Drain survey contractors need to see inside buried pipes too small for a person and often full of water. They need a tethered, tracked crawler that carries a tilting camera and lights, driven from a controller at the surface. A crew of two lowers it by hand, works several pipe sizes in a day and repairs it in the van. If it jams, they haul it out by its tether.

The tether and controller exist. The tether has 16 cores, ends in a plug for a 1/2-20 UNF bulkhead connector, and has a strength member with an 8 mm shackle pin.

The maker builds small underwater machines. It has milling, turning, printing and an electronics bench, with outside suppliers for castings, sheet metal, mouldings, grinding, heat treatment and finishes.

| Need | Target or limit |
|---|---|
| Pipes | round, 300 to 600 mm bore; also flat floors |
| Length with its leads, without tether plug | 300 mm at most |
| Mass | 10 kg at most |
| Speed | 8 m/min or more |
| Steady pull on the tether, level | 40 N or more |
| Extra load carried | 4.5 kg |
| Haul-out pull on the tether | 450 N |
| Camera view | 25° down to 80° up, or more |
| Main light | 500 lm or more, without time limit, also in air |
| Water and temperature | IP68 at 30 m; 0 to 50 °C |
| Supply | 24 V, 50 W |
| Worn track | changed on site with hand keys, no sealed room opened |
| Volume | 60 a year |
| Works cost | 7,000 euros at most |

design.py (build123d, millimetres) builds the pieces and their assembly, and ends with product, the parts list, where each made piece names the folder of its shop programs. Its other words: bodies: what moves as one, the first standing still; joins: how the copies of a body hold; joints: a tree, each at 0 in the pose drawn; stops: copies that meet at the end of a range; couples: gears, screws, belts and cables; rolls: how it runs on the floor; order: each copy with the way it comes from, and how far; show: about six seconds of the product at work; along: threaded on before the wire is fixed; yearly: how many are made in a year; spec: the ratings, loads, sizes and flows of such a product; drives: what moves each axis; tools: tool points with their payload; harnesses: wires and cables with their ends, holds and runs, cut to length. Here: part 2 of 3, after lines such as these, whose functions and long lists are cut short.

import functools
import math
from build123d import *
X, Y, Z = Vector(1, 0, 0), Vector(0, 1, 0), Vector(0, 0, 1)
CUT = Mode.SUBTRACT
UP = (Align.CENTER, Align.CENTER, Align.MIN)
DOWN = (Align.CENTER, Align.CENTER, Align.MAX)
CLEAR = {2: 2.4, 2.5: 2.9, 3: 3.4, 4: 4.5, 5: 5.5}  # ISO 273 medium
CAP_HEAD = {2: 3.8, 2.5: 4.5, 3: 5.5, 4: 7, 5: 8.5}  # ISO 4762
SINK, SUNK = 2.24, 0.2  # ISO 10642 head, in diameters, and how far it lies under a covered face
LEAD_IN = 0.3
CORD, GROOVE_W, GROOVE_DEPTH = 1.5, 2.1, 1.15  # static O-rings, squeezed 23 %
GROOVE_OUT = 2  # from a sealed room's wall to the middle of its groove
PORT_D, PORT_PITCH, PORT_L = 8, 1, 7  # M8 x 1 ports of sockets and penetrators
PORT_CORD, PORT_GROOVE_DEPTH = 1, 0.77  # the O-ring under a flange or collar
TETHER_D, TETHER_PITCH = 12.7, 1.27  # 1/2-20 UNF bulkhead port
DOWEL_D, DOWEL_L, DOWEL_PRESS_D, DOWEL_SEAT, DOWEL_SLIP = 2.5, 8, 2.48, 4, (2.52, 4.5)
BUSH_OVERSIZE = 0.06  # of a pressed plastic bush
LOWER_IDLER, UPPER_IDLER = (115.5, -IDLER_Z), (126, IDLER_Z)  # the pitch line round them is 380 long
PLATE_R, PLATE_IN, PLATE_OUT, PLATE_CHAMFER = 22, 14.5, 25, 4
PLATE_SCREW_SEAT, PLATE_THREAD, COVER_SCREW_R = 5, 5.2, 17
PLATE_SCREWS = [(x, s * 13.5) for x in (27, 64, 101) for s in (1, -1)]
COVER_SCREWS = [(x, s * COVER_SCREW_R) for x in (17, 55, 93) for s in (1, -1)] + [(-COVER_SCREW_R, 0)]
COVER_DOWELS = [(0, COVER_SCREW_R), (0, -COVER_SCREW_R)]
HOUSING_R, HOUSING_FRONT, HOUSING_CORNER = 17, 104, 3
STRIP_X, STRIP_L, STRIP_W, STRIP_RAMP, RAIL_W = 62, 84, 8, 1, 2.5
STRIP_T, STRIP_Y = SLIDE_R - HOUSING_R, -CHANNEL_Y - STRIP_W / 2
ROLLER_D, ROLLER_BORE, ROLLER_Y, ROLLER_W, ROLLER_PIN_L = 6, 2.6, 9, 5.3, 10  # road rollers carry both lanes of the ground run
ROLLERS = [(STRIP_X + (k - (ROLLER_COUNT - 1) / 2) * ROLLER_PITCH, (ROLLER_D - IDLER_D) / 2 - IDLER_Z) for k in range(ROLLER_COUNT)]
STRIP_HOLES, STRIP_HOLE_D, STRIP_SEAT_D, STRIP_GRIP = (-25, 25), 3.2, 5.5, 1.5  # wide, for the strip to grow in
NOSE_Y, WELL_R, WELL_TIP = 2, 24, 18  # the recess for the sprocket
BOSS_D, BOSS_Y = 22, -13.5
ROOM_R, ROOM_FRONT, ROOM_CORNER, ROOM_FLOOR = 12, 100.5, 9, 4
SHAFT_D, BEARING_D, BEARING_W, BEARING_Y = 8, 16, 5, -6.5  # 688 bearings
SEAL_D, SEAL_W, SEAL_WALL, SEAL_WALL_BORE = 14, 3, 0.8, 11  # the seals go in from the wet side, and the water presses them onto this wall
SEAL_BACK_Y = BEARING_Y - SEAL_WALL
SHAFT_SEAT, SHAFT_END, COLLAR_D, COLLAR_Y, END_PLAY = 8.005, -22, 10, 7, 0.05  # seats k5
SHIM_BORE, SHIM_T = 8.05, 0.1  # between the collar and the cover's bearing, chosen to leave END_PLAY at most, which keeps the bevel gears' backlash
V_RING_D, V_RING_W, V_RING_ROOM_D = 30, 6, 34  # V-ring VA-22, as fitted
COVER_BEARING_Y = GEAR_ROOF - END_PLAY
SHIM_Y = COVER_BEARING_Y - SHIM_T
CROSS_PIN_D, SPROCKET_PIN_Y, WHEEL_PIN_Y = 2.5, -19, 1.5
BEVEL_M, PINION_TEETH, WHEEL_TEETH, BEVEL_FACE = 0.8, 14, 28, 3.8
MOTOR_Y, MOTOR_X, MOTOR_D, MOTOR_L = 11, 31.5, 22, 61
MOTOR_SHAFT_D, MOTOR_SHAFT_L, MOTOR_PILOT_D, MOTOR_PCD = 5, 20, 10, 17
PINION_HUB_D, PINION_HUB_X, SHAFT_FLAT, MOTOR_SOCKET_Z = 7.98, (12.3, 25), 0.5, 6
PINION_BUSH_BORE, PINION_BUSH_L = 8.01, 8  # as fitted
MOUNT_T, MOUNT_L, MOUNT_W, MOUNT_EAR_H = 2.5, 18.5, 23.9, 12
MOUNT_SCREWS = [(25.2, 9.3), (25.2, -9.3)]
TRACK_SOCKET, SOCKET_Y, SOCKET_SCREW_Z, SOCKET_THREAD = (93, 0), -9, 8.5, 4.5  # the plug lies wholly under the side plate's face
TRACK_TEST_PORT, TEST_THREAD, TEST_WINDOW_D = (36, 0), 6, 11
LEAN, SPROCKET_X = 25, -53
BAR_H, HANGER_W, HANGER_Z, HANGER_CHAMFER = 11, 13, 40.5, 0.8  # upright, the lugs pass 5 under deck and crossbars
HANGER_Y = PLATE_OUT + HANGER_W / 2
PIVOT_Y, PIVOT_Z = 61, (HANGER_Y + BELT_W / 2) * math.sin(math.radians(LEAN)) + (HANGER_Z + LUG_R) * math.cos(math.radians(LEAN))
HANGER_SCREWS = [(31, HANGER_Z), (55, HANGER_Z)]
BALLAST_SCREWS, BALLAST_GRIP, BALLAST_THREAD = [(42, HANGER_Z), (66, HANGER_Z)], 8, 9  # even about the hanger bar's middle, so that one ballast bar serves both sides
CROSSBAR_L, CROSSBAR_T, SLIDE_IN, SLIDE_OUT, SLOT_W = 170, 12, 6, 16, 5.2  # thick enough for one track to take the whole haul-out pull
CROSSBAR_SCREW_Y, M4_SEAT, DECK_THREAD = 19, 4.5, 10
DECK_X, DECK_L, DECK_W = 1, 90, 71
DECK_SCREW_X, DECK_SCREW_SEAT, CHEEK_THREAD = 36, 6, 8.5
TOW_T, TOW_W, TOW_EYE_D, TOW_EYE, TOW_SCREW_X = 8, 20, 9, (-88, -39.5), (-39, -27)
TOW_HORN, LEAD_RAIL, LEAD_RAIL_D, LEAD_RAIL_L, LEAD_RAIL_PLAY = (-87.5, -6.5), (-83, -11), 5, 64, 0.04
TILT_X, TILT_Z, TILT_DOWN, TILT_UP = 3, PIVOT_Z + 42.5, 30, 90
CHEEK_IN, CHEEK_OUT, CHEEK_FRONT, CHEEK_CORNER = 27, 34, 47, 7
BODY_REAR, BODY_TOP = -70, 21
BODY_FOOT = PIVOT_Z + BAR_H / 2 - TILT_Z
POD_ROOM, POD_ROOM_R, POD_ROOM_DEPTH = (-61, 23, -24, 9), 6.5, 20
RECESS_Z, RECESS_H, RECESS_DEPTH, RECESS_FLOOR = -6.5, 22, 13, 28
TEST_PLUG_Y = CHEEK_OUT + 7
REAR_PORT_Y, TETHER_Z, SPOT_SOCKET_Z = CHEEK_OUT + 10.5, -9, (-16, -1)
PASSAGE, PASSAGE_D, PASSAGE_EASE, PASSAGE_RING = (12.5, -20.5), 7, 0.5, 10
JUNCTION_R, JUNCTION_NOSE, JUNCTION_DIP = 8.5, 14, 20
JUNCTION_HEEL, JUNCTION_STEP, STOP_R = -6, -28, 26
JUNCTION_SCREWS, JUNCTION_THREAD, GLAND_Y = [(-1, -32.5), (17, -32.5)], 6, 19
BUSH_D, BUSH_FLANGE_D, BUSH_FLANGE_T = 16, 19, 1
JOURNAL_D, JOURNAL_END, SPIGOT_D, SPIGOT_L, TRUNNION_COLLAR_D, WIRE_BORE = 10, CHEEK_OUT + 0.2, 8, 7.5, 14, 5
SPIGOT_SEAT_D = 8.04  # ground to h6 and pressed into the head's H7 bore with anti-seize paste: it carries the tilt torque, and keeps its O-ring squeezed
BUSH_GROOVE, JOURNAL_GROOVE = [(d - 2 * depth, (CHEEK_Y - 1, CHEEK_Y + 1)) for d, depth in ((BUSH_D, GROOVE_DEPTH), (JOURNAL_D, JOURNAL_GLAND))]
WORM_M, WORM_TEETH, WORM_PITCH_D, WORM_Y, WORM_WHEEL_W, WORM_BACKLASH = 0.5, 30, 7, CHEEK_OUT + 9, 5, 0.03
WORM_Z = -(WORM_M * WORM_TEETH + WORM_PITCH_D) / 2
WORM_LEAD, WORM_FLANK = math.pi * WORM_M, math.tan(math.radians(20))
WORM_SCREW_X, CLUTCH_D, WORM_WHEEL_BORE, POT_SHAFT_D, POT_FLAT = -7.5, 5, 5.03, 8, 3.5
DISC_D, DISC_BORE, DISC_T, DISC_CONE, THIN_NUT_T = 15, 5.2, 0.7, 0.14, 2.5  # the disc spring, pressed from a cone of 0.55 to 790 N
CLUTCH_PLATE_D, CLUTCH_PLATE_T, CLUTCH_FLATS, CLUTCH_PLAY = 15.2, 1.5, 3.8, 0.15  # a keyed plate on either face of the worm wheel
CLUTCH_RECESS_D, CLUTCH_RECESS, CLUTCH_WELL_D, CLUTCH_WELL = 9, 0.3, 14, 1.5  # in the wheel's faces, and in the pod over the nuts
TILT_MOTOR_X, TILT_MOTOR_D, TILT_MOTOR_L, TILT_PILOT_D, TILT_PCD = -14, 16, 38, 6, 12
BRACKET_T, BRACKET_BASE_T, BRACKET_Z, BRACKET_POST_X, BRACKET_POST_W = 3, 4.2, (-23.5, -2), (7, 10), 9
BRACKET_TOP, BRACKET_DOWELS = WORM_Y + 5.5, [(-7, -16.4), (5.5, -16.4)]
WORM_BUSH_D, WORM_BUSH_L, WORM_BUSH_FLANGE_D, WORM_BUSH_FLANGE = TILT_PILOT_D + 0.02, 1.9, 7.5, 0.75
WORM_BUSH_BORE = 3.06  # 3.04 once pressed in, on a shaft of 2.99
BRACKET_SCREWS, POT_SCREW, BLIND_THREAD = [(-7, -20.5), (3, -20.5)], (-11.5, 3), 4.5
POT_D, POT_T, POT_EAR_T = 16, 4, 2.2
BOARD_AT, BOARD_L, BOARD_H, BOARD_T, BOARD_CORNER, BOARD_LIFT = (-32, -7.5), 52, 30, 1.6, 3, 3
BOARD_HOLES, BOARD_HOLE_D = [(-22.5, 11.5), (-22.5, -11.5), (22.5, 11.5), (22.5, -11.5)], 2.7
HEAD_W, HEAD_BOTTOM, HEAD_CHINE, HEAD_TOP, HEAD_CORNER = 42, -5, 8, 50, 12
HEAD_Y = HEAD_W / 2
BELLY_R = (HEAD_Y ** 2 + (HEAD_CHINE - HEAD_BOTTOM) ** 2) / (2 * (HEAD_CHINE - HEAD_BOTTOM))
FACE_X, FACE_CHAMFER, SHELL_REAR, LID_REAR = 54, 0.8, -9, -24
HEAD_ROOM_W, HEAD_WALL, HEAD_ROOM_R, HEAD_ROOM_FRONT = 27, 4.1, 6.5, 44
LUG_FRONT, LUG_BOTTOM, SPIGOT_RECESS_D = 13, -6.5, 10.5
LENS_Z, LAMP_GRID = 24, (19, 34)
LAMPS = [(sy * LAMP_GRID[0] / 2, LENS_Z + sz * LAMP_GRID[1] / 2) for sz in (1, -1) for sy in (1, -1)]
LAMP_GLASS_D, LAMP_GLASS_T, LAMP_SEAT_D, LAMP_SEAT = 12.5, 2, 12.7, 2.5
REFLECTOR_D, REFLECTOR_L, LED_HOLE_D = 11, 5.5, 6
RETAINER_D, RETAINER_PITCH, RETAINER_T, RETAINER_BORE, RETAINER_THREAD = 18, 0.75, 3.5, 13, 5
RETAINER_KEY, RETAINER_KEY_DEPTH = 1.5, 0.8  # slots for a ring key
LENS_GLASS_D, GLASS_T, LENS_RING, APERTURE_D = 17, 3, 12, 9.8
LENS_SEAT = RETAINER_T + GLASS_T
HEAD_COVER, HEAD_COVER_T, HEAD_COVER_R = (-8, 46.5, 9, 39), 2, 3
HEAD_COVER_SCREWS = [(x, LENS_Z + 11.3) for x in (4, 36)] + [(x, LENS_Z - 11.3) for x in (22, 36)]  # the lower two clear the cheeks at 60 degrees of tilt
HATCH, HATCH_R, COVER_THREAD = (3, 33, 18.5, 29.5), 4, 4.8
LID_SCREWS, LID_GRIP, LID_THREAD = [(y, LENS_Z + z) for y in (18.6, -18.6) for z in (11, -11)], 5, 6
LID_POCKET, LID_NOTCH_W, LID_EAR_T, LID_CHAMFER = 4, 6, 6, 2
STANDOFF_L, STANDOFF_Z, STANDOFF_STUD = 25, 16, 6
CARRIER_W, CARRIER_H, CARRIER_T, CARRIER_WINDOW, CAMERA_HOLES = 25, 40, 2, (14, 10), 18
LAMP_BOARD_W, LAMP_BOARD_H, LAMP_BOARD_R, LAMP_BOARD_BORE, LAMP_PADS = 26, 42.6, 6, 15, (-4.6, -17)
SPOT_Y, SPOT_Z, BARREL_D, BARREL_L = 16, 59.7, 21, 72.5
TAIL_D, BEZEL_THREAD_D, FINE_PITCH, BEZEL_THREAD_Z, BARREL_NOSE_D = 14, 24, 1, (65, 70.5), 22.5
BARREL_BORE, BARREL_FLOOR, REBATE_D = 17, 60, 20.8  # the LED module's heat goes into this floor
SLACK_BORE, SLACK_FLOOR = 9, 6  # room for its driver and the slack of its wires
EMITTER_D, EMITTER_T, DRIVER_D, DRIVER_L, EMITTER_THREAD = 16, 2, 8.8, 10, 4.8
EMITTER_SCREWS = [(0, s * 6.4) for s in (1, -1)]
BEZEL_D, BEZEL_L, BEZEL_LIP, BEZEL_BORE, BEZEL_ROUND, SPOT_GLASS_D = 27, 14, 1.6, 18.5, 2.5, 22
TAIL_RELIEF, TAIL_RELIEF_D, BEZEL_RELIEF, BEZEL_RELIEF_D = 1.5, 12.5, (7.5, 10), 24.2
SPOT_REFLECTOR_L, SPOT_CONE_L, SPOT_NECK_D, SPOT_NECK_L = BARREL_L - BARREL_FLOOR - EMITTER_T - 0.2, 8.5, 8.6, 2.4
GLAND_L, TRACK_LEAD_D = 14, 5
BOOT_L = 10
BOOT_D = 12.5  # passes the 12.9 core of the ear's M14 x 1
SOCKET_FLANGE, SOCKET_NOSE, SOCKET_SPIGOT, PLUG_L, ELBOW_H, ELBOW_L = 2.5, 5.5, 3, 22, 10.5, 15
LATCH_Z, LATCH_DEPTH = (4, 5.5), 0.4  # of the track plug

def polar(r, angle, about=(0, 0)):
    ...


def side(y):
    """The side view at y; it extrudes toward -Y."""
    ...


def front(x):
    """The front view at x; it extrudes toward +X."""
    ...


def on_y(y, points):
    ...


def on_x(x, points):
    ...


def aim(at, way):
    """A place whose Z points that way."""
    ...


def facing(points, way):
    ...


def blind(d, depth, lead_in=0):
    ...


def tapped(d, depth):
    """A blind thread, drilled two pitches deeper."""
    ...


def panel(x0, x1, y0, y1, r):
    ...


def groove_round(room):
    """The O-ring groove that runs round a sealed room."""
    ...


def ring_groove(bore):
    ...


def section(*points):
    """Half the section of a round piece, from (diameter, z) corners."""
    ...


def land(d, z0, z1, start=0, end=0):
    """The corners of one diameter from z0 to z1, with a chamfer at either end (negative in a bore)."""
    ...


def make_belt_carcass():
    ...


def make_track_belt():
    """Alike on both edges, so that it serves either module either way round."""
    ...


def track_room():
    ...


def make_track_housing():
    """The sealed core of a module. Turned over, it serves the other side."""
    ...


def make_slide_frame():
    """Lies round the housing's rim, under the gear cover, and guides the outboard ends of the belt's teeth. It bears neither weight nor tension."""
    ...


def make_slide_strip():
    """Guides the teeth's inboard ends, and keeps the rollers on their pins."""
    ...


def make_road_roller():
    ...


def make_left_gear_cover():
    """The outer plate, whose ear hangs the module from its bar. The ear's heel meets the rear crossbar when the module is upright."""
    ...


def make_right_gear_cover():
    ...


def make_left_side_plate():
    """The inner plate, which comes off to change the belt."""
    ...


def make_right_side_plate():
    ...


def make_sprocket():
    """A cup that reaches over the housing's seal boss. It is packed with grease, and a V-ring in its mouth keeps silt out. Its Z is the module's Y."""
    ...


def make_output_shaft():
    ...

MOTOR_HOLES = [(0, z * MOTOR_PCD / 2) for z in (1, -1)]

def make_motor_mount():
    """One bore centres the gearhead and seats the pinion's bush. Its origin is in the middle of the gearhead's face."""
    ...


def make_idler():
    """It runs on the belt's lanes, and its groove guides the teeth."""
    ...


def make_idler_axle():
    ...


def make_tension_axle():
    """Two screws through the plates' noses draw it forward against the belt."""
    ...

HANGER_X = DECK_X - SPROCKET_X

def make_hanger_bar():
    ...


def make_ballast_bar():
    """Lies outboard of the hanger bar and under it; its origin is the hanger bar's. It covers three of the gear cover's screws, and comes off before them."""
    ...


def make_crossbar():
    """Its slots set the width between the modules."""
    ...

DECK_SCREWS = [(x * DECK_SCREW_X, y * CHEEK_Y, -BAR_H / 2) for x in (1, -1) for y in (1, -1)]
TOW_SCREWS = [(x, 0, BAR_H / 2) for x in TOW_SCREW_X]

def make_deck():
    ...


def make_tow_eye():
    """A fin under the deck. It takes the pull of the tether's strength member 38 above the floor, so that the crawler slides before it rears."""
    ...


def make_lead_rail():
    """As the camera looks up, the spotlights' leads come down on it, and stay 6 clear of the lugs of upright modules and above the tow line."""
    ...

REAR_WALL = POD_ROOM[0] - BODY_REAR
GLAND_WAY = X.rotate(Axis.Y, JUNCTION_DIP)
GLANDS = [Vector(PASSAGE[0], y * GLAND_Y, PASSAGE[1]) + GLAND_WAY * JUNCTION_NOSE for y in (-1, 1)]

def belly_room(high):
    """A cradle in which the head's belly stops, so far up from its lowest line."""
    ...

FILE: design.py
def make_junction_block():
    """Spaces the cheeks, stops the head, leads the loom from pod to pod, and carries the two track leads."""
    nose = polar(JUNCTION_R, 90 - JUNCTION_DIP, polar(JUNCTION_NOSE, -JUNCTION_DIP, PASSAGE))
    toe = (nose[0] - (nose[1] - BODY_FOOT) * math.tan(math.radians(JUNCTION_DIP)), BODY_FOOT)
    crown = [polar(JUNCTION_R, angle, PASSAGE) for angle in (90 - JUNCTION_DIP, 90, 135)]
    instep = (PASSAGE[0] - JUNCTION_R, JUNCTION_STEP)
    shoulder = (instep[0], crown[2][1] + instep[0] - crown[2][0])
    with BuildPart() as p:
        with BuildSketch(side(CHEEK_IN)):
            with BuildLine():
                Polyline(crown[2], shoulder, instep, (JUNCTION_HEEL, JUNCTION_STEP), (JUNCTION_HEEL, BODY_FOOT), toe, nose, crown[0])
                ThreePointArc(*crown)
            make_face()
        extrude(amount=2 * CHEEK_IN)
        split(bisect_by=Plane.XY.offset(BODY_FOOT + 0.5))  # it stands clear of the deck
        for tilt in (-TILT_UP, TILT_DOWN):  # the head's two stops
            with BuildSketch(Plane(Rot(0, tilt, 0) * front(JUNCTION_STEP).location)):
                add(belly_room(HEAD_CHINE - HEAD_BOTTOM))
            extrude(amount=FACE_X - JUNCTION_STEP, mode=CUT)
        for way in (1, -1):
            with facing(on_y(way * CHEEK_IN, [PASSAGE]), Y * way):
                blind(PASSAGE_D, CHEEK_IN, LEAD_IN)
            with BuildSketch(side(way * CHEEK_IN)):
                with Locations(PASSAGE):
                    add(ring_groove(PASSAGE_RING))
            extrude(amount=way * GROOVE_DEPTH, mode=CUT)
            with facing(on_y(way * CHEEK_IN, JUNCTION_SCREWS), Y * way):
                tapped(3, JUNCTION_THREAD)
        with facing(GLANDS, GLAND_WAY):
            blind(PORT_D, PORT_L + 1.5)
            blind(PORT_D - PORT_PITCH, JUNCTION_NOSE - 0.5)
    return p.part


def make_trunnion_bush():
    """Pressed into a cheek from inside. Its Z is the distance from the robot's middle."""
    seat, flange, end = BUSH_D + BUSH_OVERSIZE, CHEEK_IN - BUSH_FLANGE_T, CHEEK_OUT - 0.2
    root, (g0, g1) = BUSH_GROOVE
    with BuildPart() as p:
        revolve(section(*land(BUSH_FLANGE_D, flange, CHEEK_IN), *land(seat, CHEEK_IN, g0), *land(root, g0, g1), *land(seat, g1, end, 0, LEAD_IN),
                        *land(JOURNAL_D, end, flange, 0, -0.5)), Axis.Z)
    return p.part


def trunnion_corners():
    """Spigot, collar, and journal with its O-ring groove."""
    journal, collar = JOURNAL_D - BUSH_OVERSIZE - 0.08, CHEEK_IN - BUSH_FLANGE_T - 0.15  # pressing closes the bush by its oversize
    root, (g0, g1) = JOURNAL_GROOVE
    return [*land(SPIGOT_SEAT_D, HEAD_Y - SPIGOT_L, HEAD_Y, LEAD_IN), *land(TRUNNION_COLLAR_D, HEAD_Y, collar),
            *land(journal, collar, g0), *land(root, g0, g1), *land(journal, g1, JOURNAL_END, 0, LEAD_IN)]


def make_hollow_trunnion():
    with BuildPart() as p:
        revolve(section(*trunnion_corners(), *land(WIRE_BORE, JOURNAL_END, HEAD_Y - SPIGOT_L, -0.5, -0.5)), Axis.Z)
    return p.part


CLUTCH_Y = [WORM_Y + s * (WORM_WHEEL_W / 2 + CLUTCH_PLATE_T) for s in (-1, 1)]
CLUTCH_WASHER_Y = CLUTCH_Y[1] + DISC_T + DISC_CONE
CLUTCH_END = CLUTCH_Y[1] + 7.5


def double_flat(play=0):
    with BuildSketch() as s:
        Circle((CLUTCH_D + play) / 2)
        Rectangle(CLUTCH_FLATS + play, 2 * CLUTCH_D, mode=Mode.INTERSECT)
    return s.sketch


def make_drive_trunnion():
    with BuildPart() as p:
        revolve(section(*trunnion_corners(), *land(POT_SHAFT_D - 0.04, JOURNAL_END, CLUTCH_Y[0]), *land(CLUTCH_D, CLUTCH_Y[0], CLUTCH_END, 0, 0.5),
                        (0, CLUTCH_END), (0, HEAD_Y - SPIGOT_L)), Axis.Z)
        with Locations((POT_FLAT, 0, JOURNAL_END)):  # the flat turns the potentiometer
            Box(POT_SHAFT_D, POT_SHAFT_D, CLUTCH_Y[0] - JOURNAL_END, align=(Align.MIN, Align.CENTER, Align.MIN), mode=CUT)
        with Locations((0, 0, CLUTCH_Y[0])), PolarLocations(CLUTCH_FLATS / 2, 2):  # these two key the clutch plates
            Box(CLUTCH_D, CLUTCH_D, CLUTCH_END - CLUTCH_Y[0], align=(Align.MIN, Align.CENTER, Align.MIN), mode=CUT)
    return p.part


def make_clutch_plate():
    """It turns with the trunnion, so that the wheel slips only on its rim, and never turns spring or nuts."""
    with BuildPart() as p:
        with BuildSketch():
            Circle(CLUTCH_PLATE_D / 2)
            add(double_flat(CLUTCH_PLAY), mode=CUT)
        extrude(amount=CLUTCH_PLATE_T)
    return p.part


def half_tooth(r, module, teeth, backlash):
    """Half the angle that a 20 degree involute tooth takes at radius r."""
    pitch_r = module * teeth / 2
    base_r = pitch_r * math.cos(math.radians(20))
    involute = lambda radius: math.sqrt((radius / base_r) ** 2 - 1) - math.acos(base_r / radius)
    return math.degrees((math.pi * module / 2 - backlash) / (2 * pitch_r) + involute(pitch_r) - involute(max(r, base_r)))


def make_tilt_bracket():
    """The motor's wall and a post for the worm shaft's far end, on one base. Two dowels set the worm's centre distance."""
    wall, post, (low, high) = (TILT_MOTOR_X, TILT_MOTOR_X + BRACKET_T), BRACKET_POST_X, BRACKET_Z
    post_low, post_high = WORM_Z - BRACKET_POST_W / 2, WORM_Z + BRACKET_POST_W / 2
    with BuildPart() as p:
        with BuildSketch(side(BRACKET_TOP)):
            Polygon((wall[0], low), (post[0] - 1, low), (post[1], post_low), (post[1], post_high), (0, post_high), (0, high), (wall[0], high), align=None)
            Circle(POT_D / 2 + 1, mode=CUT)
        extrude(amount=BRACKET_TOP - CHEEK_OUT)
        with BuildSketch(side(BRACKET_TOP)):
            add(panel(wall[1], post[0], low, high, 0))
            add(panel(*post, low, post_low, 0))
        extrude(amount=BRACKET_TOP - CHEEK_OUT - BRACKET_BASE_T, mode=CUT)
        with facing([(wall[0], WORM_Y, WORM_Z)], -X):
            blind(TILT_PILOT_D, BRACKET_T)
        with facing([(wall[0], WORM_Y, WORM_Z + z * TILT_PCD / 2) for z in (1, -1)], -X):
            blind(CLEAR[2], BRACKET_T)
        with facing([(BRACKET_POST_X[1], WORM_Y, WORM_Z)], X):
            blind(TILT_PILOT_D, BRACKET_POST_X[1] - BRACKET_POST_X[0])
        with facing(on_y(CHEEK_OUT, BRACKET_SCREWS), -Y):
            Hole(CLEAR[2.5] / 2)
        with facing(on_y(CHEEK_OUT + BRACKET_BASE_T, BRACKET_DOWELS), Y):
            blind(DOWEL_SLIP[0], BRACKET_BASE_T)
    return p.part


def make_worm_bush():
    """One on either side of the worm; their flanges take its thrust."""
    with BuildPart() as p:
        revolve(section(*land(WORM_BUSH_FLANGE_D, -WORM_BUSH_FLANGE, 0), *land(WORM_BUSH_D, 0, WORM_BUSH_L, 0, LEAD_IN), *land(WORM_BUSH_BORE, WORM_BUSH_L, -WORM_BUSH_FLANGE)), Axis.Z)
    return p.part


def make_distribution_board():
    with BuildPart() as p:
        with BuildSketch():
            RectangleRounded(BOARD_L, BOARD_H, BOARD_CORNER)
            with Locations(*BOARD_HOLES):
                Circle(BOARD_HOLE_D / 2, mode=CUT)
        extrude(amount=BOARD_T)
    return p.part


# ---------------------------------------------------------------- Camera head
def head_outline():
    with BuildSketch() as s:
        with BuildLine():
            Polyline((HEAD_Y, HEAD_CHINE), (HEAD_Y, HEAD_TOP), (-HEAD_Y, HEAD_TOP), (-HEAD_Y, HEAD_CHINE))
            ThreePointArc((-HEAD_Y, HEAD_CHINE), (0, HEAD_BOTTOM), (HEAD_Y, HEAD_CHINE))
        make_face()
        fillet(s.vertices().group_by(Axis.Y)[-1], HEAD_CORNER)
    return s.sketch


def head_room():
    half, r = HEAD_ROOM_W / 2, BELLY_R - HEAD_WALL
    chine = HEAD_BOTTOM + BELLY_R - math.sqrt(r ** 2 - half ** 2)
    with BuildSketch() as s:
        with BuildLine():
            Polyline((half, chine), (half, HEAD_TOP - HEAD_WALL), (-half, HEAD_TOP - HEAD_WALL), (-half, chine))
            ThreePointArc((-half, chine), (0, HEAD_BOTTOM + HEAD_WALL), (half, chine))
        make_face()
        fillet(s.vertices(), HEAD_ROOM_R)
    return s.sketch


def make_head_shell():
    with BuildPart() as p:
        with BuildSketch(front(SHELL_REAR)):
            add(head_outline())
        extrude(amount=FACE_X - SHELL_REAR)
        chamfer(p.faces().sort_by(Axis.X)[-1].edges(), FACE_CHAMFER)
        with BuildSketch(front(SHELL_REAR)):  # the lug for the trunnions
            add(panel(-HEAD_Y, HEAD_Y, LUG_BOTTOM, HEAD_CHINE, 0))
        extrude(amount=LUG_FRONT - SHELL_REAR)
        with BuildSketch(front(SHELL_REAR)):
            add(head_room())
        extrude(amount=HEAD_ROOM_FRONT - SHELL_REAR, mode=CUT)
        with BuildSketch(front(SHELL_REAR)):
            add(groove_round(head_room()))
        extrude(amount=GROOVE_DEPTH, mode=CUT)
        with facing(on_x(SHELL_REAR, LID_SCREWS), -X):
            tapped(2.5, LID_THREAD)
        with facing(on_x(FACE_X, LAMPS), X):
            blind(LAMP_SEAT_D, LAMP_SEAT)
            blind(REFLECTOR_D, LAMP_SEAT + REFLECTOR_L)
            blind(LED_HOLE_D, FACE_X - HEAD_ROOM_FRONT)
        with facing([(FACE_X, 0, LENS_Z)], X):
            blind(RETAINER_D, RETAINER_THREAD)
            blind(RETAINER_D - RETAINER_PITCH, LENS_SEAT)
            blind(APERTURE_D, FACE_X - HEAD_ROOM_FRONT)
        with BuildSketch(front(FACE_X - LENS_SEAT)):
            with Locations((0, LENS_Z)):
                add(ring_groove(LENS_RING))
        extrude(amount=-GROOVE_DEPTH, mode=CUT)
        with BuildSketch(side(HEAD_Y)):  # service hatches to the camera's plug
            add(panel(*HATCH, HATCH_R))
        extrude(amount=HEAD_W, mode=CUT)
        for way in (1, -1):
            with BuildSketch(side(way * HEAD_Y)):
                add(groove_round(panel(*HATCH, HATCH_R)))
            extrude(amount=way * GROOVE_DEPTH, mode=CUT)
            with facing(on_y(way * HEAD_Y, HEAD_COVER_SCREWS), Y * way):
                tapped(2.5, COVER_THREAD)
            with facing([(0, way * (HEAD_Y - PORT_GROOVE_DEPTH), 0)], Y * way):  # one bore takes both trunnions and lets the wires in
                blind(SPIGOT_D, HEAD_Y, LEAD_IN)
                Cylinder(SPIGOT_RECESS_D / 2, PORT_GROOVE_DEPTH, align=UP, mode=CUT)
    return p.part


SPOTS = [(-SPOT_Y, SPOT_Z), (SPOT_Y, SPOT_Z)]
STANDOFFS = [(0, LENS_Z + STANDOFF_Z), (0, LENS_Z - STANDOFF_Z)]


def lid_notches():
    with BuildSketch() as s:
        with Locations(*[(y + math.copysign(LID_NOTCH_W / 2, y), z) for y, z in LID_SCREWS]):
            SlotCenterToCenter(LID_NOTCH_W, LID_NOTCH_W)
    return s.sketch


def make_head_lid():
    """Closes the head, carries its insides on standoffs, and the spotlights in one broad ear."""
    with BuildPart() as p:
        with BuildSketch(front(SHELL_REAR - LID_EAR_T)) as ears:
            with Locations((0, SPOT_Z)):
                SlotCenterToCenter(2 * SPOT_Y, BARREL_D)
            add(panel(-HEAD_Y, HEAD_Y, LENS_Z, SPOT_Z, 0))
            fillet([v for v in ears.vertices() if abs(abs(v.X) - HEAD_Y) < 0.01 and v.Y > LENS_Z + 1], 7)
        extrude(amount=LID_EAR_T)
        with BuildSketch(front(LID_REAR)):
            add(head_outline())
        extrude(amount=SHELL_REAR - LID_REAR)
        chamfer(p.faces().sort_by(Axis.X)[0].edges(), LID_CHAMFER)
        with BuildSketch(front(SHELL_REAR)):
            add(head_room())
        extrude(amount=-LID_POCKET, mode=CUT)
        with BuildSketch(front(LID_REAR)):
            add(lid_notches())
        extrude(amount=SHELL_REAR - LID_GRIP - LID_REAR, mode=CUT)
        with facing(on_x(SHELL_REAR, LID_SCREWS), X):
            Hole(CLEAR[2.5] / 2)
        with facing(on_x(SHELL_REAR, SPOTS), X):
            blind(TAIL_D, LID_EAR_T)
        with facing(on_x(SHELL_REAR - LID_POCKET, STANDOFFS), X):
            tapped(2.5, STANDOFF_STUD + 1)
    return p.part


def make_head_cover():
    """Its origin lies on the head's side, level with the lens. The same plate serves both sides."""
    x0, x1, z0, z1 = HEAD_COVER
    with BuildPart() as p:
        with BuildSketch():
            add(panel(x0, x1, z0 - LENS_Z, z1 - LENS_Z, HEAD_COVER_R))
            with Locations(*[(x, z - LENS_Z) for x, z in HEAD_COVER_SCREWS]):
                Circle(CLEAR[2.5] / 2, mode=CUT)
        extrude(amount=HEAD_COVER_T)
    return p.part


def make_camera_carrier():
    with BuildPart() as p:
        with BuildSketch():
            RectangleRounded(CARRIER_W, CARRIER_H, LAMP_BOARD_R)
            RectangleRounded(*CARRIER_WINDOW, 2, mode=CUT)
            with GridLocations(0, 2 * STANDOFF_Z, 1, 2):
                Circle(BOARD_HOLE_D / 2, mode=CUT)
            with GridLocations(CAMERA_HOLES, CAMERA_HOLES, 2, 2):
                Circle(CLEAR[2] / 2, mode=CUT)
        extrude(amount=CARRIER_T)
    return p.part


def make_lamp_board():
    with BuildPart() as p:
        with BuildSketch():
            RectangleRounded(LAMP_BOARD_W, LAMP_BOARD_H, LAMP_BOARD_R)
            Circle(LAMP_BOARD_BORE / 2, mode=CUT)
            with GridLocations(0, 2 * STANDOFF_Z, 1, 2):
                Circle(BOARD_HOLE_D / 2, mode=CUT)
        extrude(amount=BOARD_T)
    return p.part


def make_lamp_reflector():
    high = REFLECTOR_L - 0.1
    with BuildPart() as p:
        revolve(section(*land(REFLECTOR_D - 0.1, 0, high, LEAD_IN), (LED_HOLE_D + 4, high), (LED_HOLE_D, high - 2 / math.tan(math.radians(30))), (LED_HOLE_D, 0)), Axis.Z)
    return p.part


def make_lens_retainer():
    with BuildPart() as p:
        revolve(section(*land(RETAINER_D, 0, RETAINER_T, LEAD_IN, LEAD_IN), *land(RETAINER_BORE, RETAINER_T, 0, -0.8)), Axis.Z)
        with Locations((0, 0, RETAINER_T)):
            Box(RETAINER_D + 1, RETAINER_KEY, RETAINER_KEY_DEPTH, align=DOWN, mode=CUT)
    return p.part


# ---------------------------------------------------------------- Spotlight
def make_spot_barrel():
    rebate, port = BARREL_L - GROOVE_DEPTH, PORT_L + 2 - LID_EAR_T
    with BuildPart() as p:
        revolve(section(*land(TAIL_D, -LID_EAR_T, -TAIL_RELIEF, 0.6), *land(TAIL_RELIEF_D, -TAIL_RELIEF, 0), *land(BARREL_D, 0, BEZEL_THREAD_Z[0] - 1.5, LEAD_IN),
                        *land(BEZEL_THREAD_D, *BEZEL_THREAD_Z, 0, (BEZEL_THREAD_D - BARREL_NOSE_D) / 2), (BARREL_NOSE_D, BARREL_L),
                        *land(REBATE_D, BARREL_L, rebate), *land(BARREL_BORE, rebate, BARREL_FLOOR),
                        *land(SLACK_BORE, BARREL_FLOOR, SLACK_FLOOR), *land(PORT_D - PORT_PITCH, SLACK_FLOOR, port), *land(PORT_D, port, -LID_EAR_T)), Axis.Z)
        with Locations(*[(*at, BARREL_FLOOR) for at in EMITTER_SCREWS]):
            tapped(2, EMITTER_THREAD)
    return p.part


def make_spot_bezel():
    seat = BEZEL_L - BEZEL_LIP
    with BuildPart() as p:
        revolve(section(*land(BEZEL_D, 0, BEZEL_L, 0.6), *land(BEZEL_BORE, BEZEL_L, seat, -0.8), *land(SPOT_GLASS_D + 0.2, seat, BEZEL_RELIEF[1]),
                        *land(BEZEL_RELIEF_D, *BEZEL_RELIEF[::-1]), *land(BEZEL_THREAD_D, BEZEL_RELIEF[0], 0)), Axis.Z)
        fillet(p.edges().filter_by(GeomType.CIRCLE).group_by(Axis.Z)[-1].sort_by(SortBy.RADIUS)[-1], BEZEL_ROUND)
    return p.part


def make_spot_reflector():
    """Its neck stands on the LED module, between the screws; its rim keeps the window's O-ring in its rebate."""
    high = SPOT_REFLECTOR_L
    with BuildPart() as p:
        revolve(section(*land(SPOT_NECK_D, 0, SPOT_NECK_L), *land(BARREL_BORE - 0.1, SPOT_NECK_L, high, LEAD_IN),
                        (BARREL_BORE - 1.7, high), (LED_HOLE_D, high - SPOT_CONE_L), (LED_HOLE_D, 0)), Axis.Z)
    return p.part


# ---------------------------------------------------------------- Bought parts
def hex_socket(flats, top, depth):
    with BuildSketch(Plane.XY.offset(top)) as s:
        RegularPolygon(flats / 2, 6, major_radius=False)
    extrude(s.sketch, amount=-depth, mode=CUT)


def hexagon(flats, z=0):
    with BuildSketch(Plane.XY.offset(z)) as s:
        RegularPolygon(flats / 2, 6, major_radius=False)
    return s.sketch


def shank(d, length, top=0):
    return [(0, -length), *land(d, -length, top, 0.1 * d)]


@functools.cache
def cap_screw(d, length):
    with BuildPart() as p:
        revolve(section(*shank(d, length), *land(CAP_HEAD[d], 0, d, 0, 0.1 * d), (0, d)), Axis.Z)
        hex_socket({2: 1.5, 2.5: 2, 3: 2.5, 4: 3, 5: 4}[d], d, 0.55 * d)
    return p.part


@functools.cache
def sunk_screw(d, length):
    with BuildPart() as p:
        revolve(section(*shank(d, length, -(SINK - 1) * d / 2), (SINK * d, 0), (0, 0)), Axis.Z)
        hex_socket({2: 1.3, 2.5: 1.5, 3: 2}[d], 0, 0.44 * d)
    return p.part


@functools.cache
def set_screw(d, length):
    with BuildPart() as p:
        revolve(section(*shank(d, length), (0, 0)), Axis.Z)
        hex_socket(d / 2, 0, 0.39 * length)
    return p.part


@functools.cache
def button_screw(d, length):
    r, high = 0.95 * d, 0.55 * d
    with BuildPart() as p:
        with BuildSketch(Plane.XZ):
            with BuildLine():
                Polyline((0.4 * r, high), (0, high), *[(across / 2, z) for across, z in shank(d, length)], (r, 0), (r, 0.15 * high))
                RadiusArc((0.4 * r, high), (r, 0.15 * high), d)
            make_face()
        revolve(axis=Axis.Z)
        hex_socket(0.6 * d, high, 0.6 * high)
    return p.part


@functools.cache
def dowel(d, length):
    with BuildPart() as p:
        Cylinder(d / 2, length, align=UP)
        chamfer(p.edges().filter_by(GeomType.CIRCLE), 0.1 * d)
    return p.part


@functools.cache
def spring_pin(d, length):
    with BuildPart() as p:
        add(dowel(d, length))
        Hole(0.3 * d)
    return p.part


@functools.cache
def ring(bore, d, high):
    """A washer, bush, spacer or bearing ring; without a bore, a window."""
    with BuildPart() as p:
        Cylinder(d / 2, high, align=UP)
        if bore:
            Hole(bore / 2)
    return p.part


@functools.cache
def o_ring(bore, cord=CORD):
    with BuildPart() as p:
        Torus((bore + cord) / 2, cord / 2)
    return p.part


def laid_o_ring(room):
    """An O-ring as it lies in the groove round a room."""
    way = room.wire().offset_2d(GROOVE_OUT)
    with BuildPart() as p:
        with BuildSketch(Plane(way @ 0, x_dir=Z, z_dir=way % 0)):
            Circle(CORD / 2)
        sweep(path=way)
    return p.part


def make_lip_seal():
    lip, rim = SHAFT_D - 0.2, SEAL_D + 0.15
    with BuildPart() as p:
        revolve(section((rim, 0), (rim, SEAL_W), (lip + 1, SEAL_W), (lip, 1), (lip + 1, 0.3), (lip + 2.4, 0.3), (lip + 2.4, 2), (SEAL_D - 2, 2), (SEAL_D - 2, 0)), Axis.Z)
    return p.part


def make_v_ring():
    """Stretched onto the seal boss, with its back on z = 0."""
    bore, lip = BOSS_D - 0.8, -V_RING_W - 0.15
    with BuildPart() as p:
        revolve(section((bore, 0), (V_RING_D - 2, 0), (V_RING_D, -3.8), (BOSS_D + 2.5, -3.8), (V_RING_D, lip + 0.8), (V_RING_D - 0.6, lip), (bore, -4.7)), Axis.Z)
    return p.part


def bevel_gear(teeth, mate, hub, toe_z):
    """Straight teeth, apex at the origin, a gap on +X. hub: the (diameter, z) corners behind the teeth."""
    cone, reach = math.atan2(teeth, mate), BEVEL_M * math.hypot(teeth, mate) / 2
    toe, full = 1 - BEVEL_FACE / reach, teeth / math.cos(cone)
    corner = lambda rise, size: (2 * size * (reach * math.sin(cone) + rise * math.cos(cone)), size * (reach * math.cos(cone) - rise * math.sin(cone)))
    along, back_r = Vector(math.sin(cone), 0, math.cos(cone)), BEVEL_M * full / 2
    flank = [polar(r, 180 / full - half_tooth(r, BEVEL_M, full, 0.06), (-back_r, 0)) for r in (back_r + k * BEVEL_M for k in (-1.25, -0.4, 0.3, 1.2))]
    with BuildPart() as gap:
        for size in (toe - 0.05, 1.05):
            with BuildSketch(Plane(along * reach * size, x_dir=Y.cross(along), z_dir=along)):
                Polygon(*[(size * u, -size * v) for u, v in flank], *[(size * u, size * v) for u, v in flank[::-1]], align=None)
        loft(ruled=True)
    with BuildPart() as p:
        root = corner(-1.5 * BEVEL_M, toe)
        revolve(section((0, toe_z), (root[0], toe_z), root, corner(BEVEL_M, toe), corner(BEVEL_M, 1), corner(-1.5 * BEVEL_M, 1), *hub, (0, hub[-1][1])), Axis.Z)
        add([gap.part.rotate(Axis.Z, k * 360 / teeth) for k in range(teeth)], clean=False, mode=CUT)
    return p.part


def make_bevel_wheel():
    back = MOTOR_Y - BEARING_Y - BEARING_W
    with BuildPart() as p:
        add(bevel_gear(WHEEL_TEETH, PINION_TEETH, [*land(14, 6.7, back - 0.5), *land(COLLAR_D, back - 0.5, back)], MOTOR_Y - COLLAR_Y))
        Hole(SHAFT_D / 2)
        with facing([(0, 0, MOTOR_Y - WHEEL_PIN_Y)], X):
            Hole(CROSS_PIN_D / 2)
    return p.part


def make_bevel_pinion():
    """Its ground hub runs in a bush close behind the teeth; the flat of its bore takes the torque."""
    with BuildPart() as p:
        add(bevel_gear(PINION_TEETH, WHEEL_TEETH, [(9, PINION_HUB_X[0]), *land(PINION_HUB_D, *PINION_HUB_X, 0, LEAD_IN)], 8))
        with BuildSketch():
            Circle(MOTOR_SHAFT_D / 2 + 0.01)
            add(panel(MOTOR_SHAFT_D / 2 - SHAFT_FLAT + 0.01, MOTOR_SHAFT_D, -MOTOR_SHAFT_D, MOTOR_SHAFT_D, 0), mode=CUT)
        extrude(amount=PINION_HUB_X[1], mode=CUT)
    return p.part


SOCKETS = {"JST PH 2": (6, 4.7, 4.6), "JST ZH 2": (4.7, 3.6, 3.1), "JST SH 3": (4.2, 3, 2.6), "JST GH 5": (7.7, 4.4, 3.1)}


def jst_socket(kind, at, way):
    with facing([at], way):
        Box(*SOCKETS[kind], align=DOWN, mode=CUT)


def gearmotor(d, length, gearhead, pilot, shaft, holes, socket, socket_y=0):
    """The case: its face lies on z = 0, and the shaft leaves toward +Z."""
    with BuildPart() as p:
        revolve(section((0, -length), *land(d - 0.2, -length, -gearhead, 0.6), *land(d, -gearhead, 0, 0, LEAD_IN), *land(pilot - 0.02, 0, 1), (0, 1)), Axis.Z)
        Hole(shaft / 2 + 0.02, 6)
        with Locations(*holes):
            blind(2, 4.5)
        jst_socket(socket, (0, socket_y, -length), -Z)
    return p.part


def motor_shaft(d, length, flat):
    with BuildPart() as p:
        revolve(section((0, -6), *land(d - 0.01, -6, length, 0, LEAD_IN), (0, length)), Axis.Z)
        with Locations((d / 2 - SHAFT_FLAT, 0, flat[0])):
            Box(d, d, flat[1] - flat[0], align=(Align.MIN, Align.CENTER, Align.MIN), mode=CUT)
    return p.part


TILT_MOTOR_HOLES = [(0, y * TILT_PCD / 2) for y in (1, -1)]


def make_worm():
    """One start, right hand, along Z; its origin lies under the wheel."""
    lead, r, slope = WORM_LEAD, WORM_PITCH_D / 2, WORM_FLANK
    ends = (TILT_MOTOR_X + BRACKET_T + WORM_BUSH_FLANGE + 0.1, BRACKET_POST_X[0] - WORM_BUSH_FLANGE - 0.1)
    flank = [(r + rise, lead / 4 + WORM_BACKLASH / 2 + rise * slope) for rise in (-1.25 * WORM_M, 1.2 * WORM_M)]
    with BuildPart() as turn:
        with BuildLine() as way:
            Helix(lead, lead, r)
        with BuildSketch(Plane.XZ):
            Polygon(*[(x, -z) for x, z in flank], *flank[::-1], align=None)
        sweep(path=way.wire(), is_frenet=True)
    neck = WORM_PITCH_D - 3 * WORM_M
    with BuildPart() as p:
        revolve(section(*land(WORM_PITCH_D + 2 * WORM_M, -4, 4), (3, 4), (3, -4)), Axis.Z)
        for k in range(-4, 3):
            with Locations((0, 0, (k + 0.25) * lead)):
                add(turn.part, mode=CUT)
        revolve(section(*land(WORM_PITCH_D, ends[0], -5), *land(neck, -5, ends[1]), *land(3, ends[1], ends[0])), Axis.Z)
        with facing([(r, 0, WORM_SCREW_X)], X):
            blind(2, r)
    return p.part

def worm_gap(off):
    """The gap that the worm rolls out of its wheel, so far from the wheel's middle plane. The worm lies toward +Y."""
    r, centres = WORM_PITCH_D / 2, -WORM_Z
    crest, rim = math.sqrt((r + 1.25 * WORM_M) ** 2 - off ** 2), r - 1.4 * WORM_M

    def flank(high, way, rolled=True):
        reach = math.hypot(high, off)
        along = way * (WORM_LEAD / 4 + WORM_BACKLASH / 2 - (reach - r) * WORM_FLANK) - WORM_LEAD * math.atan2(off, high) / math.tau
        touch = (high - r) / (way * WORM_FLANK * high / reach - WORM_LEAD / math.tau * off / reach ** 2) if rolled else along
        return polar(math.hypot(touch, centres - high), math.degrees(math.atan2(centres - high, touch) + (touch - along) / (centres - r)))

    with BuildSketch(Plane.XY.offset(off)) as s:
        with BuildLine():
            for way in (1, -1):
                ThreePointArc(*[flank(high, way) for high in (crest, (crest + rim) / 2, rim)])
            Polyline(flank(crest, 1), flank(crest + 0.02, 1, False), flank(crest + 0.02, -1, False), flank(crest, -1))
            Line(flank(rim, 1), flank(rim, -1))
        make_face()
    return s.sketch


def make_worm_wheel():
    """Throated, so that it meets the worm along lines."""
    half, d = WORM_WHEEL_W / 2, WORM_M * (WORM_TEETH + 3)
    with BuildPart() as gap:
        loft([worm_gap(k * (half + 0.1) / 2) for k in range(-2, 3)])
    with BuildPart() as p:
        Cylinder(d / 2, WORM_WHEEL_W)
        Torus(-WORM_Z, WORM_PITCH_D / 2 - WORM_M, mode=CUT)
        for way in (Z, -Z):
            with facing([way * half], way):
                blind(CLUTCH_RECESS_D, CLUTCH_RECESS)
        add([gap.part.rotate(Axis.Z, k * 360 / WORM_TEETH) for k in range(WORM_TEETH)], clean=False, mode=CUT)
        Hole(WORM_WHEEL_BORE / 2)
    return p.part


def make_disc_spring():
    """DIN 2093, drawn pressed."""
    with BuildPart() as p:
        revolve(section((DISC_D, 0), (DISC_D, DISC_T), (DISC_BORE, DISC_CONE + DISC_T), (DISC_BORE, DISC_CONE)), Axis.Z)
    return p.part


def make_thin_nut():
    with BuildPart() as p:
        extrude(hexagon(8), amount=THIN_NUT_T)
        revolve(section(*land(9.4, 0, THIN_NUT_T, 0.6, 0.6), *land(CLUTCH_D, THIN_NUT_T, 0)), Axis.Z, mode=Mode.INTERSECT)
    return p.part


def make_potentiometer():
    ear = (POT_SCREW[0], -POT_SCREW[1])
    with BuildPart() as p:
        with BuildSketch():
            SlotCenterPoint((ear[0] / 2, ear[1] / 2), ear, 5.5)
            with Locations(ear):
                Circle(BOARD_HOLE_D / 2, mode=CUT)
        extrude(amount=POT_EAR_T)
        with BuildSketch():
            Circle(POT_D / 2)
            add(panel(0, POT_D / 2 + 1, -4, 4, 0))
        extrude(amount=POT_T)
        Hole(10.6 / 2)
        jst_socket("JST SH 3", (POT_D / 2 + 1, 0, POT_T / 2), X)
    return p.part


def make_potentiometer_rotor():
    with BuildSketch() as bore:
        Circle(POT_SHAFT_D / 2)
        add(panel(POT_FLAT + 0.02, POT_SHAFT_D, -POT_SHAFT_D, POT_SHAFT_D, 0), mode=CUT)
    with BuildPart() as p:
        with BuildSketch(Plane.XY.offset(JOURNAL_END - CHEEK_OUT)):
            Circle(10.5 / 2)
            add(bore.sketch, mode=CUT)
        extrude(amount=POT_T - 0.2)
    return p.part


def make_camera():
    with BuildPart() as p:
        with BuildSketch():
            RectangleRounded(24, 24, 2)
        extrude(amount=23)
        revolve(section((0, 23), *land(14, 23, 29.5, 0, 0.5), *land(8.6, 29.5, 33), (7, 33), (6, 32.3), (0, 32.3)), Axis.Z)
        with GridLocations(CAMERA_HOLES, CAMERA_HOLES, 2, 2):
            Hole(2 / 2, 5)
        jst_socket("JST GH 5", (0, 0, 0), -Z)
    return p.part


def make_standoff():
    with BuildPart() as p:
        extrude(hexagon(4.5), amount=STANDOFF_L)
        revolve(section(*shank(2.5, STANDOFF_STUD), (0, 0)), Axis.Z)
        with Locations((0, 0, STANDOFF_L)):
            blind(2.5, 7)
    return p.part


def make_led_module():
    """An emitter on a metal-core disc, with its driver and socket behind."""
    with BuildPart() as p:
        revolve(section((0, -DRIVER_L), *land(DRIVER_D, -DRIVER_L, 0, 0.5), *land(EMITTER_D, 0, EMITTER_T), *land(4, EMITTER_T, EMITTER_T + 2.4), (0, EMITTER_T + 2.4)), Axis.Z)
        fillet(p.edges().sort_by(Axis.Z)[-1], 1.8)
        with BuildSketch():
            with Locations(*[(x, y + math.copysign(1, y)) for x, y in EMITTER_SCREWS]):
                SlotCenterToCenter(2, 2.2, rotation=90)
        extrude(amount=EMITTER_T, mode=CUT)
        jst_socket("JST ZH 2", (0, 0, -DRIVER_L), -Z)
    return p.part


def port_stud(d, length):
    return [(0, -length), *land(d, -length, 0, 0.5)]


def flange_groove(d, cord):
    add(ring(d, d + 2.5 * cord, GROOVE_DEPTH * cord / CORD), mode=CUT)


def make_spot_boot():
    with BuildPart() as p:
        revolve(section(*port_stud(PORT_D, PORT_L), *land(BOOT_D, 0, 4.5), (6, BOOT_L), (0, BOOT_L)), Axis.Z)
        with Locations((0, 0, 1.5)), PolarLocations(11 / 2, 2):
            Box(BOOT_D, BOOT_D, BOOT_L, align=(Align.MIN, Align.CENTER, Align.MIN), mode=CUT)
        flange_groove(PORT_D, PORT_CORD)
    return p.part


def make_penetrator():
    with BuildPart() as p:
        revolve(section(*port_stud(PORT_D, PORT_L), *land(9.5, 0, 5), (7, GLAND_L), (0, GLAND_L)), Axis.Z)
        extrude(hexagon(11), amount=4)
        flange_groove(PORT_D, PORT_CORD)
    return p.part


def make_branch_socket():
    with BuildPart() as p:
        revolve(section((0, -PORT_L), *land(PORT_D, -PORT_L, SOCKET_FLANGE + SOCKET_NOSE, 0.5, 0.5), (0, SOCKET_FLANGE + SOCKET_NOSE)), Axis.Z)
        extrude(hexagon(11), amount=SOCKET_FLANGE)
        flange_groove(PORT_D, PORT_CORD)
    return p.part


MOUTH_Z = SOCKET_FLANGE + SOCKET_NOSE + 1


def latch_nose(d, end, chamfer_end=0):
    """The track socket's nose, with the groove in which its plug latches."""
    return [(d, SOCKET_FLANGE), *land(d - 2 * LATCH_DEPTH, *LATCH_Z, -LATCH_DEPTH), *land(d, LATCH_Z[1], end, 0, chamfer_end), (0, end)]


def make_track_socket():
    """Its flange sets its key, and it goes in without turning on its wires."""
    with BuildPart() as p:
        with BuildSketch():
            RectangleRounded(12, 2 * SOCKET_SCREW_Z + 6, 5.5)
            with GridLocations(0, 2 * SOCKET_SCREW_Z, 1, 2):
                Circle(CLEAR[2.5] / 2, mode=CUT)
        extrude(amount=SOCKET_FLANGE)
        revolve(section(*port_stud(PORT_D - 0.1, SOCKET_SPIGOT), *latch_nose(PORT_D, SOCKET_FLANGE + SOCKET_NOSE, 0.5)), Axis.Z)
        flange_groove(PORT_D, PORT_CORD)
    return p.part


def make_track_plug():
    with BuildPart() as p:
        revolve(section((0, SOCKET_FLANGE), *land(11.5, SOCKET_FLANGE, ELBOW_H + 5, 0.5), (0, ELBOW_H + 5)), Axis.Z)
        fillet(p.edges().sort_by(Axis.Z)[-1], 0.7)
        with facing([(0, 0, ELBOW_H)], X):
            Cone(4.2, 3.5, ELBOW_L, align=UP)
        revolve(section((0, SOCKET_FLANGE), *latch_nose(PORT_D + 0.05, MOUTH_Z)), Axis.Z, mode=CUT)
    return p.part


def make_spot_plug():
    with BuildPart() as p:
        revolve(section((0, MOUTH_Z), *land(PORT_D, MOUTH_Z, SOCKET_FLANGE), *land(11.5, SOCKET_FLANGE, 10, 0.5, 0.5), *land(9.5, 10, 15), (7, PLUG_L), (0, PLUG_L)), Axis.Z)
    return p.part


TETHER_LEADS = [polar(r, k * 360 / count) for r, count in ((3, 11), (1.3, 5)) for k in range(count)]


def make_tether_socket():
    with BuildPart() as p:
        revolve(section(*port_stud(TETHER_D, REAR_WALL - 1), *land(17, 0, 20, 0, 0.5), *land(14, 20, 11), (0, 11)), Axis.Z)
        extrude(hexagon(18), amount=6)
        flange_groove(TETHER_D, CORD)
        with Locations((0, 0, 11)):
            for r, count in ((5, 11), (2.2, 5)):
                with PolarLocations(r, count):
                    Cylinder(0.5, 7, align=UP)
            with Locations((0, 7)):  # the key
                Box(1.5, 1.6, 8, align=UP)
    return p.part


# ---------------------------------------------------------------- Places
SIDES = (-1, 1)  # right, left
MODULES = [Pos(SPROCKET_X, s * PIVOT_Y, PIVOT_Z) * Rot(s * LEAN, 0, 0) * Pos(0, -s * HANGER_Y, -HANGER_Z) for s in SIDES]
GEARED = [MODULES[0] * Rot(180, 0, 0), MODULES[1]]  # the right module's core lies turned over, gears outboard
SHAFTS = [m * aim((0, 0, 0), Y) * Rot(0, 0, turn) for m, turn in zip(GEARED, (180, 0))]
DECK = Pos(DECK_X, 0, PIVOT_Z)
FIN = DECK * Pos(0, 0, -BAR_H / 2) * side(TOW_T / 2).location
DECK_ENDS = [DECK * Rot(0, 0, turn) * Pos(DECK_L / 2, 0, 0) for turn in (0, 180)]
CLAMPS = [DECK * aim(way * (DECK_L / 2 + CROSSBAR_T) + Y * s * PIVOT_Y, way) for s in SIDES for way in (X, -X)]
BODY = Pos(TILT_X, 0, TILT_Z)
TRUNNIONS = [BODY * aim((0, 0, 0), Y * s) for s in SIDES]
WORM = BODY * aim((0, WORM_Y, WORM_Z), X)
BARRELS = [BODY * aim(at, X) for at in on_x(SHELL_REAR, SPOTS)]
BOOTS = [b * aim((0, 0, -LID_EAR_T), -Z) for b in BARRELS]
LENS = BODY * aim((0, 0, LENS_Z), X)
IDLERS = [m * aim(at, Y) for m in MODULES for at in on_y(0, [LOWER_IDLER, UPPER_IDLER])]
TRACK_SOCKETS = [m * aim((TRACK_SOCKET[0], SOCKET_Y, TRACK_SOCKET[1]), -Y) * Rot(0, 0, 180) for m in GEARED]
STRIPS = [m * Pos(STRIP_X, STRIP_Y, s * HOUSING_R) * Rot(0, 90 - 90 * s, 0) for m in GEARED for s in SIDES]
ROLLER_SEATS = [m * aim(at, Y * y) for m, s in zip(MODULES, SIDES) for y in (s, -s) for at in on_y(y * ROLLER_Y, ROLLERS)]  # on the gear cover, then on the side plate
SPOT_SOCKETS = [BODY * aim((BODY_REAR, REAR_PORT_Y, z), -X) for z in SPOT_SOCKET_Z]
PENETRATORS = [BODY * aim(at, GLAND_WAY) for at in GLANDS]
TETHER = BODY * aim((BODY_REAR, -REAR_PORT_Y, TETHER_Z), -X)
TEST_PORTS = [m * aim((TRACK_TEST_PORT[0], -PLATE_IN, TRACK_TEST_PORT[1]), -Y) for m in GEARED] + [BODY * aim((RECESS_FLOOR, s * TEST_PLUG_Y, RECESS_Z), X) for s in SIDES]
BOARD = BODY * aim((BOARD_AT[0], -CHEEK_OUT - BOARD_LIFT, BOARD_AT[1]), -Y)
SQUEEZED = GROOVE_DEPTH / 2  # an O-ring's middle lies so far under the face

if __name__ == "__main__":
    housing, sprocket, shaft, mount = make_track_housing(), make_sprocket(), make_output_shaft(), make_motor_mount()
    slide_frame, slide_strip, road_roller, track_socket, worm_bush = make_slide_frame(), make_slide_strip(), make_road_roller(), make_track_socket(), make_worm_bush()
    idler, axle, tension_axle, hanger, crossbar, ballast = make_idler(), make_idler_axle(), make_tension_axle(), make_hanger_bar(), make_crossbar(), make_ballast_bar()
    wheel, pinion, lip_seal, v_ring, belt, carcass = make_bevel_wheel(), make_bevel_pinion(), make_lip_seal(), make_v_ring(), make_track_belt(), make_belt_carcass()
    track_motor = gearmotor(MOTOR_D, MOTOR_L, 29, MOTOR_PILOT_D, MOTOR_SHAFT_D, MOTOR_HOLES, "JST PH 2", -MOTOR_SOCKET_Z)
    track_motor_shaft = motor_shaft(MOTOR_SHAFT_D, MOTOR_SHAFT_L, (MOTOR_X - PINION_HUB_X[1], MOTOR_SHAFT_L))
    cover_ring, pod_ring, hatch_ring = laid_o_ring(track_room()), laid_o_ring(panel(*POD_ROOM, POD_ROOM_R)), laid_o_ring(panel(*HATCH, HATCH_R))
    bush, head_cover, standoff, reflector = make_trunnion_bush(), make_head_cover(), make_standoff(), make_lamp_reflector()
    clutch_plate, thin_nut = make_clutch_plate(), make_thin_nut()
    barrel, bezel, spot_reflector, led_module = make_spot_barrel(), make_spot_bezel(), make_spot_reflector(), make_led_module()
    boot, penetrator, socket, spot_plug, track_plug = make_spot_boot(), make_penetrator(), make_branch_socket(), make_spot_plug(), make_track_plug()

    assembly = Compound(children=[
        DECK * make_deck(),  # Deck-1
        *[at * crossbar for at in DECK_ENDS],  # Crossbar
        *[at * aim((CROSSBAR_T - M4_SEAT, s * CROSSBAR_SCREW_Y, 0), X) * cap_screw(4, 16) for at in DECK_ENDS for s in SIDES],  # Crossbar screw
        FIN * make_tow_eye(),  # Tow eye-1
        FIN * Pos(*LEAD_RAIL, TOW_T / 2) * make_lead_rail(),  # Lead rail-1
        *[DECK * Pos(at) * Pos(0, 0, -DECK_SCREW_SEAT) * cap_screw(4, 12) for at in TOW_SCREWS],  # Tow eye screw
        *[DECK * aim(at, -Z) * Pos(0, 0, -DECK_SCREW_SEAT) * cap_screw(4, 12) for at in DECK_SCREWS],  # Deck screw
        *[at * ring(5.3, 10, 1) for at in CLAMPS],  # Clamp washer
        *[at * Pos(0, 0, 1) * cap_screw(5, 25) for at in CLAMPS],  # Clamp screw
        *[m * Pos(HANGER_X, s * HANGER_Y, HANGER_Z) * Rot(90 + 90 * s, 0, 0) * hanger for m, s in zip(MODULES, SIDES)],  # Hanger bar
        *[m * aim(at, Y * s) * cap_screw(4, 16) for m, s in zip(MODULES, SIDES) for at in on_y(s * (PLATE_OUT + HANGER_W - M4_SEAT), HANGER_SCREWS)],  # Hanger screw
        *[m * Pos(HANGER_X, s * HANGER_Y, HANGER_Z) * Rot(0, 0, 90 + 90 * s) * ballast for m, s in zip(MODULES, SIDES)],  # Ballast bar
        *[m * aim(at, Y * s) * cap_screw(4, 16) for m, s in zip(MODULES, SIDES) for at in on_y(s * (PLATE_OUT + HANGER_W + BALLAST_GRIP), BALLAST_SCREWS)],  # Ballast screw

        *[m * housing for m in GEARED],  # Track housing
        MODULES[0] * make_right_gear_cover(),  # Right gear cover-1
        MODULES[1] * make_left_gear_cover(),  # Left gear cover-1
        MODULES[0] * make_right_side_plate(),  # Right side plate-1
        MODULES[1] * make_left_side_plate(),  # Left side plate-1
        *[m * aim(at, Y) * cap_screw(2.5, 10) for m in GEARED for at in on_y(PLATE_OUT - PLATE_SCREW_SEAT, COVER_SCREWS)],  # Gear cover screw
        *[m * aim(at, -Y) * cap_screw(2.5, 10) for m in GEARED for at in on_y(PLATE_SCREW_SEAT - PLATE_OUT, PLATE_SCREWS)],  # Side plate screw
        *[m * aim(at, Y) * dowel(DOWEL_D, DOWEL_L) for m in GEARED for at in on_y(PLATE_IN - DOWEL_SEAT, COVER_DOWELS)],  # Cover dowel
        *[m * side(PLATE_IN - SQUEEZED).location * cover_ring for m in GEARED],  # Cover O-ring
        *[m * slide_frame for m in GEARED],  # Slide frame
        *[at * slide_strip for at in STRIPS],  # Slide strip
        *[at * Pos(x, 0, STRIP_GRIP) * button_screw(2.5, 6) for at in STRIPS for x in STRIP_HOLES],  # Strip screw
        *[at * road_roller for at in ROLLER_SEATS],  # Road roller
        *[at * dowel(DOWEL_D, ROLLER_PIN_L) for at in ROLLER_SEATS],  # Roller pin
        *[m * belt for m in MODULES],  # Track belt
        *[m * carcass for m in MODULES],  # Belt carcass
        *[at * sprocket for at in SHAFTS],  # Sprocket
        *[at * shaft for at in SHAFTS],  # Output shaft
        *[at * aim((-8, 0, SPROCKET_PIN_Y), X) * spring_pin(CROSS_PIN_D, 16) for at in SHAFTS],  # Sprocket pin
        *[at * aim((-7, 0, WHEEL_PIN_Y), X) * spring_pin(CROSS_PIN_D, 14) for at in SHAFTS],  # Bevel gear pin
        *[at * Pos(0, 0, y) * ring(SHAFT_D, 10.6, BEARING_W) for at in SHAFTS for y in (BEARING_Y, COVER_BEARING_Y)],  # Bearing inner ring
        *[at * Pos(0, 0, y) * ring(11, BEARING_D, BEARING_W) for at in SHAFTS for y in (BEARING_Y, COVER_BEARING_Y)],  # Bearing outer ring
        *[at * Pos(0, 0, SHIM_Y) * ring(SHIM_BORE, COLLAR_D, SHIM_T) for at in SHAFTS],  # Bearing shim
        *[at * Pos(0, 0, SEAL_BACK_Y - k * SEAL_W) * lip_seal for at in SHAFTS for k in (1, 2)],  # Lip seal
        *[at * Pos(0, 0, NOSE_Y) * v_ring for at in SHAFTS],  # V-ring
        *[m * aim((0, MOTOR_Y, 0), -Y) * wheel for m in GEARED],  # Bevel gear
        *[m * aim((0, MOTOR_Y, 0), X) * Rot(0, 0, 180 / PINION_TEETH) * pinion for m in GEARED],  # Bevel pinion
        *[m * aim((MOTOR_X - MOUNT_L, MOTOR_Y, 0), X) * ring(PINION_BUSH_BORE, MOTOR_PILOT_D + 0.03, PINION_BUSH_L) for m in GEARED],  # Pinion bush
        *[m * aim((MOTOR_X, MOTOR_Y, 0), -X) * track_motor for m in GEARED],  # Track gearmotor
        *[m * aim((MOTOR_X, MOTOR_Y, 0), -X) * Rot(0, 0, -180 / PINION_TEETH) * track_motor_shaft for m in GEARED],  # Track gearmotor shaft
        *[m * Pos(MOTOR_X, MOTOR_Y, 0) * mount for m in GEARED],  # Motor mount
        *[m * aim((MOTOR_X - MOUNT_T, MOTOR_Y, z), -X) * cap_screw(2, 6) for m in GEARED for _, z in MOTOR_HOLES],  # Gearhead screw
        *[m * aim(at, Y) * cap_screw(2.5, 16) for m in GEARED for at in on_y(ROOM_FLOOR + MOUNT_EAR_H, MOUNT_SCREWS)],  # Mount screw
        *[at * idler for at in IDLERS],  # Idler
        *[at * axle for at in IDLERS[0::2]],  # Idler axle
